We build ultra-high-vacuum chambers, and our operators need to see the work inside while a camera and a pyrometer read it. We need a fixed viewport that closes a DN200 CF port (ICF253 series).

1. Quantity: 200 a year.
2. It bolts to our existing ports, which follow ISO/TS 3669-2. Outside diameter is 253 mm, and thickness 24.5 to 25 mm to suit our bolts. There are 24 M8 bolts on a 231.8 mm circle. The port's knife edge has its tip on 216.9 mm, 0.65 mm under the bolt face, with a 20 degree flank.
3. It seals on our stock copper gasket, 222.05 mm outside, 203.4 mm inside and 2 mm thick. The bolt faces close metal to metal.
4. With the joint bolted up, helium sprayed at the rim must reach the gasket, so that we can leak-test it.
5. Clear view at least 120 mm across, in visible light and near infrared.
6. Nothing may stand proud of either flange face. Viewports get laid down on both sides, and a shutter passes close inside the port.
7. It holds one atmosphere outside against 1e-10 mbar inside, continuously for years. The chamber is never vented above room pressure.
8. Helium leak through the viewport no more than 1e-9 mbar l/s, and no trapped pockets of gas that open to the vacuum.
9. It is baked at 250 °C about 50 times in its life, heated slowly and evenly.
10. Tightening the bolts must not strain the window.
11. Inside it sees vacuum, dry nitrogen or argon, never fluorine. Outside it sees clean, dry room air and alcohol wipes.

**Design reasoning**

The port settles the outside of this part. What is left to design is how a brittle window sits in a steel flange that grows, gets bolted down hard and has one atmosphere on it for years.

The view must be 120 mm or more. I take 136 mm, because a permanent seal may distort the image near its edge, and this leaves 8 mm all round to lose. With some width for the seal, the window comes to 144 mm. One atmosphere on that is 0.1013 MPa × 16,286 mm² = 1,650 N, always toward the chamber. I work the heat cases to 300 °C, for margin over the 250 °C asked.

**Keeping the steel's growth out of the glass**

A window clamped on a rubber ring could be changed when scratched, but the usual fluoroelastomer gives out near 200 °C. So I fuse the glass to metal.

Fusing the glass straight into the flange is the simplest layout. Stainless shrinks about 12 ppm/K more than a hard sealing glass. Over the 480 K from annealing to room temperature that is 0.58%, or at least 370 MPa of squeeze if the glass (64 GPa) takes it all. Each bake at 250 °C would take back nearly half of that, and every bolt would strain the window directly. Lasting tension in glass should stay under 7 MPa.

So the glass gets its own thin metal sleeve of Kovar, which expands about 5 ppm/K, and the sleeve is welded to the flange. The glass is Corning 7056 at 5.15 ppm/K. Common borosilicate 3.3 is out: 1.85 ppm/K × 480 K × 64 GPa is at least 57 MPa if the glass takes the whole misfit, and near the ends of the bond part of it is tension.

The misfit has now moved to the weld. At 300 °C a 160 mm steel circle outgrows a Kovar one by 12 ppm/K × 280 K × 160 mm = 0.54 mm. The sleeve must bend enough for this to die out before the glass. In a 1 mm wall of 80 mm radius, a bending disturbance dies away over about 2.4 × √(80 × 1) = 21 mm. A straight sleeve can't offer that. Of the 24.75 mm thickness, 1.2 mm goes to the gasket recess and 10 mm to the glass, which leaves 13.55 mm at most.

I therefore fold the sleeve. Its outer wall runs down the flange bore, turns through a trough and comes back up as a free inner wall around the glass. That gives about 33 mm of metal between weld and glass in a height of 20.8 mm. The trough is 5.8 mm wide and stays empty. The same fold keeps bolting distortion away from the window.

The inner wall ends in an inturned rim on the vacuum side of the glass. Air pressure presses the glass onto this rim, so the bond there is pushed shut.

Glass thickness follows from the pressure. Treated as a disc free at its edge, the middle sees 1.2 × 0.1013 × (72/10)² = 6.3 MPa at 10 mm thick. At 9 mm it would be 7.8 MPa, which is too much. The fused edge holds the disc a little, so the true middle figure should be lower.

The pull on the weld is one atmosphere over 160 mm: 2.04 kN, or 4.1 N per mm of weld. That is about 6 MPa in the sleeve's thinnest edge. The fold matters more, because its walls are 6.8 mm apart between centres. The moment is 28 N mm per mm, or 167 MPa in 1 mm sheet if a single bend took all of it. Annealed Kovar yields at about 340 MPa cold.

**A lip that gives**

Welding the sleeve to a solid shoulder would leave the sleeve's mouth to take the whole misfit, 0.336% × 138 GPa = 460 MPa round the hoop, which is past yield before any bending is added. I cut a relief groove behind the bore instead, which frees a lip 1 mm thick and 12 mm tall. The lip bends too and shares the growth. It also draws less heat from the weld than a solid shoulder would. The groove is 2.5 mm wide, so at 4.8 widths deep a slim end mill still reaches its floor.

The sleeve's edge is 0.69 mm thick against the lip's 1 mm, close enough for both to melt together. The weld is on the vacuum side. The narrow gap between sleeve and bore then opens to room air and can't feed gas into the chamber.

A ledge 22 mm under the bolt face sets the sleeve's edge level with the lip. Lip, ledge and sleeve height are each held to ±0.05 mm, so the edges meet within 0.15 mm. Pressure pulls the sleeve off the ledge, so the ledge only locates it. The opening through the ledge is 148 mm, wider than the glass, with a bevel on the air side.

**Closing the port**

The knife edge mirrors the port's: tip on 216.9 mm, 0.65 mm deep, 0.1 mm wide, with a 20 degree flank outside. Two tips leave 1.3 mm for a 2 mm gasket, so each sinks 0.35 mm before the bolt faces touch. The flank pushes the copper out against a recess wall of 222.2 mm, which also centres the gasket with 0.15 mm of play. Two radial grooves, 2 mm wide and 1 mm deep, run from the recess to the rim and let helium in. They lie midway between bolt holes. The 24 holes are 8.4 mm.

**Making and joining it**

The flange is 304L, turned from a forged ring, since a forging is dense and a casting may leak through its pores. Bolt holes, leak grooves and relief are drilled and milled. The knife edge and recess wall are ground last, in one holding, so that they share a centre and no later cut can nick the edge.

The sleeve could be turned from bar, but about 95% of the metal would become chips, and the thin walls would chatter. At 200 a year a press tool is reasonable. A 1 mm Kovar blank is drawn, reverse drawn, pierced and trimmed, with round bends of 2.5 mm inside. Drawing holds ±0.15 mm, too loose to centre a weld, so the mouth is drawn flared and then turned to a 159.98 mm band, 6.2 mm long. Below the band the sleeve tapers to 159.6 mm, clear of the bore.

The glass is bought as a plain polished disc, 143.8 × 10 mm. Its square corner first rests on the sleeve's bend, and as it softens the disc sinks onto the rim and fills the 144 mm cup.

Order of assembly:
1. Clean and oxidise the sleeve, and lay it rim down.
2. Drop in the disc from the air side, fuse it by induction, anneal, and pickle off the bare oxide.
3. Slide the glazed sleeve into the flange from the vacuum side, down to the ledge.
4. TIG weld the two edges all round, 1.5 mm deep, with a copper chill in the trough to keep the glass cool.
5. Leak-test, clean and cap.

**Check against the brief**

- Quantity, 200 a year: met by the choice of processes; not costed.
- Port and bolts: met, with the standard pattern. Thickness: met, at 24.75 mm nominal. The general tolerance of ±0.2 mm keeps it between 24.55 and 24.95 mm, whereas a nominal 25 mm could come out at 25.2 mm, too thick for the bolts.
- Gasket: met, 0.15 to 0.25 mm of play over the recess tolerance.
- Helium access: met, by two grooves.
- Clear view: the opening is met at 136 mm, and borosilicate glass passes visible light and near infrared to about 2 µm. The faces aren't polished again after fusing, so distortion near the edge is to be tested over the 120 mm.
- Nothing proud: met. On the vacuum side the weld edges lie 1.2 mm down, the rim 1.5 mm and the glass 2.5 mm. The weld's crown must stay within that 1.2 mm. On the air side the sleeve stops 2.75 mm short of the face.
- One atmosphere for years: met in the middle of the glass, at 6.3 MPa or less against 7 MPa, and in the sleeve's fold, at 167 MPa against a hot yield of about 230 MPa. Near the ends of the bond I estimate 6.4 MPa with perfectly matched expansion, to be tested. That isn't shown to hold: a misfit of only 0.1 ppm/K can add 3 MPa and pass the limit. The stress there must be worked out from the cooling curves of the real glass and Kovar before release, and the glass or the seal changed if it is too high.
- Leak rate: to be tested on every piece. Trapped gas: met, since the groove and trough are open.
- 50 bakes: to be tested. This is the weak spot. At 300 °C I estimate an elastic stress range, bending included, of 520 MPa in the sleeve's mouth and 320 MPa in the lip. The joint yields on its first full bake. After that the sleeve may cycle elastically, since its cold and hot yield add up to about 570 MPa, but this is too close to call on an estimate. The lip has no margin, and the weld's crown and root keep yielding locally. Its life in bakes is finite. The fatigue life of sleeve, lip and weld has yet to be calculated, and if it doesn't cover the 50 bakes, the lip or the fold must be made to bend more easily.
- Bolting strain: the fold is there to absorb it; to be tested in polarised light.
- Gases and cleaning: met with bare steel, Kovar and glass, as long as fluorine stays out.

The price of a fully fused and welded build is that nothing comes apart. A scratched window or a nicked knife edge means a new viewport.

design.py (build123d, millimetres) builds the pieces and their assembly, and ends with product, the parts list, where each made piece names the folder of its shop programs. Its other words: joins: how the copies of a body hold; order: each copy with the way it comes from, and how far; stands: false if it is held, hung or bolted down; mounted: what a wall, door or bench holds; part_of: the larger machine; yearly: how many are made in a year; spec: the ratings, loads, sizes and flows of such a product; tolerances: datums, sizes and fits that matter, by piece.

FILE: design.py
"""ICF253 (DN200 CF) viewport: a glass disc fused into a Kovar sleeve that is welded into a stainless flange."""
from math import cos, radians, sin, tan

from build123d import *


# Each piece lies about its z axis, with its vacuum side at z = 0 and its air side below.

# Flange: CF200 (ISO/TS 3669-2), with the rim and thickness of the ICF253 series
FLANGE_D = 253
FLANGE_T = 24.75  # stays within 24.5 to 25 under the general tolerance of 0.2 either way
RIM_CHAMFER = 1
RIM_GROOVE_W = 1
RIM_GROOVE_DEPTH = 0.4
BOLT_CIRCLE = 231.8
BOLT_COUNT = 24
BOLT_START = 180 / BOLT_COUNT
BOLT_HOLE_D = 8.4
BOLT_SINK_D = 9
LEAK_GROOVE_W = 2
LEAK_GROOVE_DEPTH = 1

# Seat of the CF200 copper gasket
RECESS_D = 222.2
FLOOR_DEPTH = 1.2
KNIFE_D = 216.9
KNIFE_DEPTH = 0.65
KNIFE_ANGLE = 20
KNIFE_LAND = 0.1  # width of the tip, on which its depth is gauged
KNIFE_BORE = KNIFE_D - KNIFE_LAND
FLANK_D = KNIFE_D + KNIFE_LAND
KNIFE_ROOT_DEPTH = KNIFE_DEPTH + (RECESS_D - FLANK_D) / 2 * tan(radians(KNIFE_ANGLE))
KNIFE_ROOT_R = 0.1  # may wear to 0.5, which is still clear of the crushed gasket
SEAL_RA = 0.8  # of the knife's flank, tip and bore, with the lay running round

# Seat of the sleeve, and the weld lip that a relief groove frees
SEAT_D = 160
LIP_W = 1
RELIEF_W = 2.5  # the slimmest cutter that reaches its floor
RELIEF_DEPTH = 12  # under the floor: the lip bends, and shares the growth of a bake with the sleeve
LEDGE_DEPTH = 22  # sets the sleeve's edge level with the lip
BORE_D = 148  # opening on the air side
BORE_CHAMFER = 1.5

# Sleeve
VIEW_D = 136
WALL = 1
BEND_R = 2.5
CUP_D = 144  # takes the window behind the rim
SLEEVE_D = 159.6  # clear of the seat below the flare
SLEEVE_H = LEDGE_DEPTH - FLOOR_DEPTH
FLARE_D = 160.6  # the mouth before it is turned
FLARE_H = 10
WELD_PLAY = 0.02  # 0.1 at the limits of both pieces
WELD_D = SEAT_D - WELD_PLAY
DRAW_TOLERANCE = 0.15

# Window: bought as a plain disc, whose square corner is the glass that flows out to the cup in fusing
DISC_D = 143.8
GLASS_T = 10
GLASS_DEPTH = 2.5
GLASS_SEAT = GLASS_DEPTH - FLOOR_DEPTH


def make_flange():
    with BuildPart() as flange:
        Cylinder(FLANGE_D / 2, FLANGE_T, align=(Align.CENTER, Align.CENTER, Align.MAX))
        chamfer(flange.edges().filter_by(GeomType.CIRCLE), RIM_CHAMFER)

        # Stepped bore
        CounterBoreHole(BORE_D / 2, SEAT_D / 2, LEDGE_DEPTH)
        chamfer(flange.edges().group_by(Axis.Z)[0].sort_by(SortBy.RADIUS)[0], BORE_CHAMFER)

        # Gasket recess, weld relief and the line round the rim
        with BuildSketch(Plane.XZ) as section:
            Polygon((SEAT_D / 2, 0), (SEAT_D / 2, -FLOOR_DEPTH), (KNIFE_BORE / 2, -FLOOR_DEPTH),
                    (KNIFE_BORE / 2, -KNIFE_DEPTH), (FLANK_D / 2, -KNIFE_DEPTH),
                    (RECESS_D / 2, -KNIFE_ROOT_DEPTH), (RECESS_D / 2, 0), align=None)
            fillet(section.vertices().sort_by(Axis.Y)[0], KNIFE_ROOT_R)
            with Locations((SEAT_D / 2 + LIP_W, -FLOOR_DEPTH)):
                Rectangle(RELIEF_W, RELIEF_DEPTH, align=(Align.MIN, Align.MAX))
            with Locations((FLANGE_D / 2, -FLANGE_T / 2)):
                Rectangle(2 * RIM_GROOVE_DEPTH, RIM_GROOVE_W)
        revolve(axis=Axis.Z, mode=Mode.SUBTRACT)

        # M8 bolt holes, chamfered on both faces
        with Locations(Plane.XY, Plane((0, 0, -FLANGE_T), x_dir=(1, 0, 0), z_dir=(0, 0, -1))):
            with PolarLocations(BOLT_CIRCLE / 2, BOLT_COUNT, BOLT_START):
                CounterSinkHole(BOLT_HOLE_D / 2, BOLT_SINK_D / 2, FLANGE_T, counter_sink_angle=90)

        # Two leak-test grooves across the bolt face
        with BuildSketch():
            Rectangle(FLANGE_D, LEAK_GROOVE_W)
            Circle(RECESS_D / 2, mode=Mode.SUBTRACT)
        extrude(amount=-LEAK_GROOVE_DEPTH, mode=Mode.SUBTRACT)
    return flange.part


def drawn_sleeve():
    """A reverse-drawn ring: flared outer wall, trough, free inner wall, and an inturned rim that backs the glass."""
    mouth, outer, inner, view = FLARE_D / 2, SLEEVE_D / 2, CUP_D / 2, VIEW_D / 2
    with BuildPart() as sleeve:
        with BuildSketch(Plane.XZ):
            with BuildLine():
                air = FilletPolyline(
                    (view, -GLASS_SEAT), (inner, -GLASS_SEAT), (inner, -SLEEVE_H),
                    (outer, -SLEEVE_H), (outer, -FLARE_H),
                    radius=(BEND_R, BEND_R + WALL, BEND_R + WALL))
                vacuum = FilletPolyline(
                    (view, WALL - GLASS_SEAT), (inner + WALL, WALL - GLASS_SEAT), (inner + WALL, WALL - SLEEVE_H),
                    (outer - WALL, WALL - SLEEVE_H), (outer - WALL, -FLARE_H),
                    radius=(BEND_R + WALL, BEND_R, BEND_R))
                Line(air @ 0, vacuum @ 0)
                Polyline(air @ 1, (mouth, 0), (mouth - WALL, 0), vacuum @ 1)
            make_face()
        revolve(axis=Axis.Z)
    return sleeve.part


def make_sleeve():
    with BuildPart() as sleeve:
        add(drawn_sleeve())
        # The mouth is turned to a band that centres it in the weld lip
        Cylinder(WELD_D / 2, SLEEVE_H, align=(Align.CENTER, Align.CENTER, Align.MAX), mode=Mode.INTERSECT)
    return sleeve.part


def make_window():
    """The disc as fused, filling the cup."""
    with BuildPart() as window:
        Cylinder(CUP_D / 2, GLASS_T, align=(Align.CENTER, Align.CENTER, Align.MAX))
        fillet(window.edges().sort_by(Axis.Z)[-1], BEND_R)  # fills the sleeve's corner
    return window.part


if __name__ == "__main__":
    on_rim = Location((0, 0, FLANGE_D / 2), (90, 0, 0))
    assembly = Compound(children=[
        on_rim * make_flange(),  # Flange-1
        on_rim * Location((0, 0, -FLOOR_DEPTH)) * make_sleeve(),  # Sleeve-1
        on_rim * Location((0, 0, -GLASS_DEPTH)) * make_window(),  # Window-1
    ])

product = {
    "name": "ICF253 Kovar glass vacuum viewport",
    "yearly": 200,
    "part_of": "ultra-high-vacuum chamber",
    "stands": False,
    "mounted": ["Flange-1"],  # by 24 M8 bolts over a copper gasket, which are sold apart
    "pieces": {
        "Flange": {"folder": "flange", "material": "stainless steel 304L", "finish": "stainless steel"},
        "Sleeve": {"folder": "sleeve", "material": "nickel alloy Kovar", "finish": "nickel alloy Kovar"},
        # A borosilicate of 5.15 ppm/K, which shrinks with the Kovar as the seal cools
        "Window": {"bought": f"Kovar sealing glass disc, Corning 7056, polished, {DISC_D} x {GLASS_T}",
                   "material": "Kovar sealing glass 7056", "finish": "clear", "grams": 370},
    },
    "joins": [
        # A glass-to-metal seal: the oxidised Kovar is heated by induction and wetted, not melted; annealed
        ["Window-1", "Sleeve-1", "weld"],
        # TIG edge weld 1.5 deep all round on the vacuum side, a chill in the trough; its bead isn't drawn
        ["Sleeve-1", "Flange-1", "weld"],
    ],
    "order": [
        {"put": ["Flange-1"]},
        {"group": "glazed sleeve", "steps": [
            {"put": ["Sleeve-1"]},
            {"put": ["Window-1"], "from": [0, 1, 0], "travel": FLANGE_T},
        ]},
        {"put": ["@glazed sleeve"], "from": [0, -1, 0], "travel": FLANGE_T},
    ],
    "tolerances": {
        "Flange": {
            "general": "ISO 2768-mK",
            "datums": [[0, BOLT_CIRCLE / 2, 0], [0, RECESS_D / 2, -KNIFE_DEPTH]],
            "features": [
                {"at": [0, RECESS_D / 2, -KNIFE_DEPTH], "size": [0, 0.1]},
                # Knife edge
                {"at": [0, KNIFE_D / 2, -KNIFE_DEPTH], "place": 0.03, "ra": SEAL_RA},
                {"at": [0, KNIFE_BORE / 2, -(KNIFE_DEPTH + FLOOR_DEPTH) / 2],
                 "size": [-0.1, 0.1], "position": 0.05, "ra": SEAL_RA},
                # Seat, lip and ledge
                {"at": [0, SEAT_D / 2, -FLANGE_T / 2], "size": "H7", "ra": 1.6},
                {"at": [0, (SEAT_D + LIP_W) / 2, -FLOOR_DEPTH], "place": 0.05},
                {"at": [0, (SEAT_D + BORE_D) / 4, -LEDGE_DEPTH], "place": 0.05},
                *[{"at": [BOLT_CIRCLE / 2 * cos(a), BOLT_CIRCLE / 2 * sin(a), -FLANGE_T / 2], "position": 0.2}
                  for a in (radians(BOLT_START + n * 360 / BOLT_COUNT) for n in range(BOLT_COUNT))],
            ],
        },
        "Sleeve": {
            "datums": [[0, (SLEEVE_D + CUP_D) / 4, -SLEEVE_H], [0, WELD_D / 2, -WALL]],
            "features": [
                # The turned band and weld edge
                {"at": [0, WELD_D / 2, -WALL], "size": "h7", "ra": 1.6},
                {"at": [0, (WELD_D - WALL) / 2, 0], "place": 0.05},
                # Both diameters lie on the punch's side of the sheet, and the last draw sizes them
                *[{"at": [0, d / 2, -(SLEEVE_H + FLARE_H) / 2], "size": [-DRAW_TOLERANCE, DRAW_TOLERANCE]}
                  for d in (SLEEVE_D, CUP_D)],
            ],
        },
    },
    "spec": {
        "size": [FLANGE_D, FLANGE_T, FLANGE_D],
        "grams": 5900,
        "mates": [["Flange-1", "CF200 flange", [0, 0, FLANGE_D / 2], [0, -1, 0]]],
        "vacuum": ["Flange-1", "Sleeve-1", "Window-1"],
        "mbar": 1e-10,
        "bake_c": 300,
        "celsius": [5, 300],
        # One atmosphere on all that lies inside the weld
        "loads": [{"on": "Window-1", "newtons": 1650, "way": [0, -1, 0]},
                  {"on": "Sleeve-1", "newtons": 390, "way": [0, -1, 0]}],
    },
}
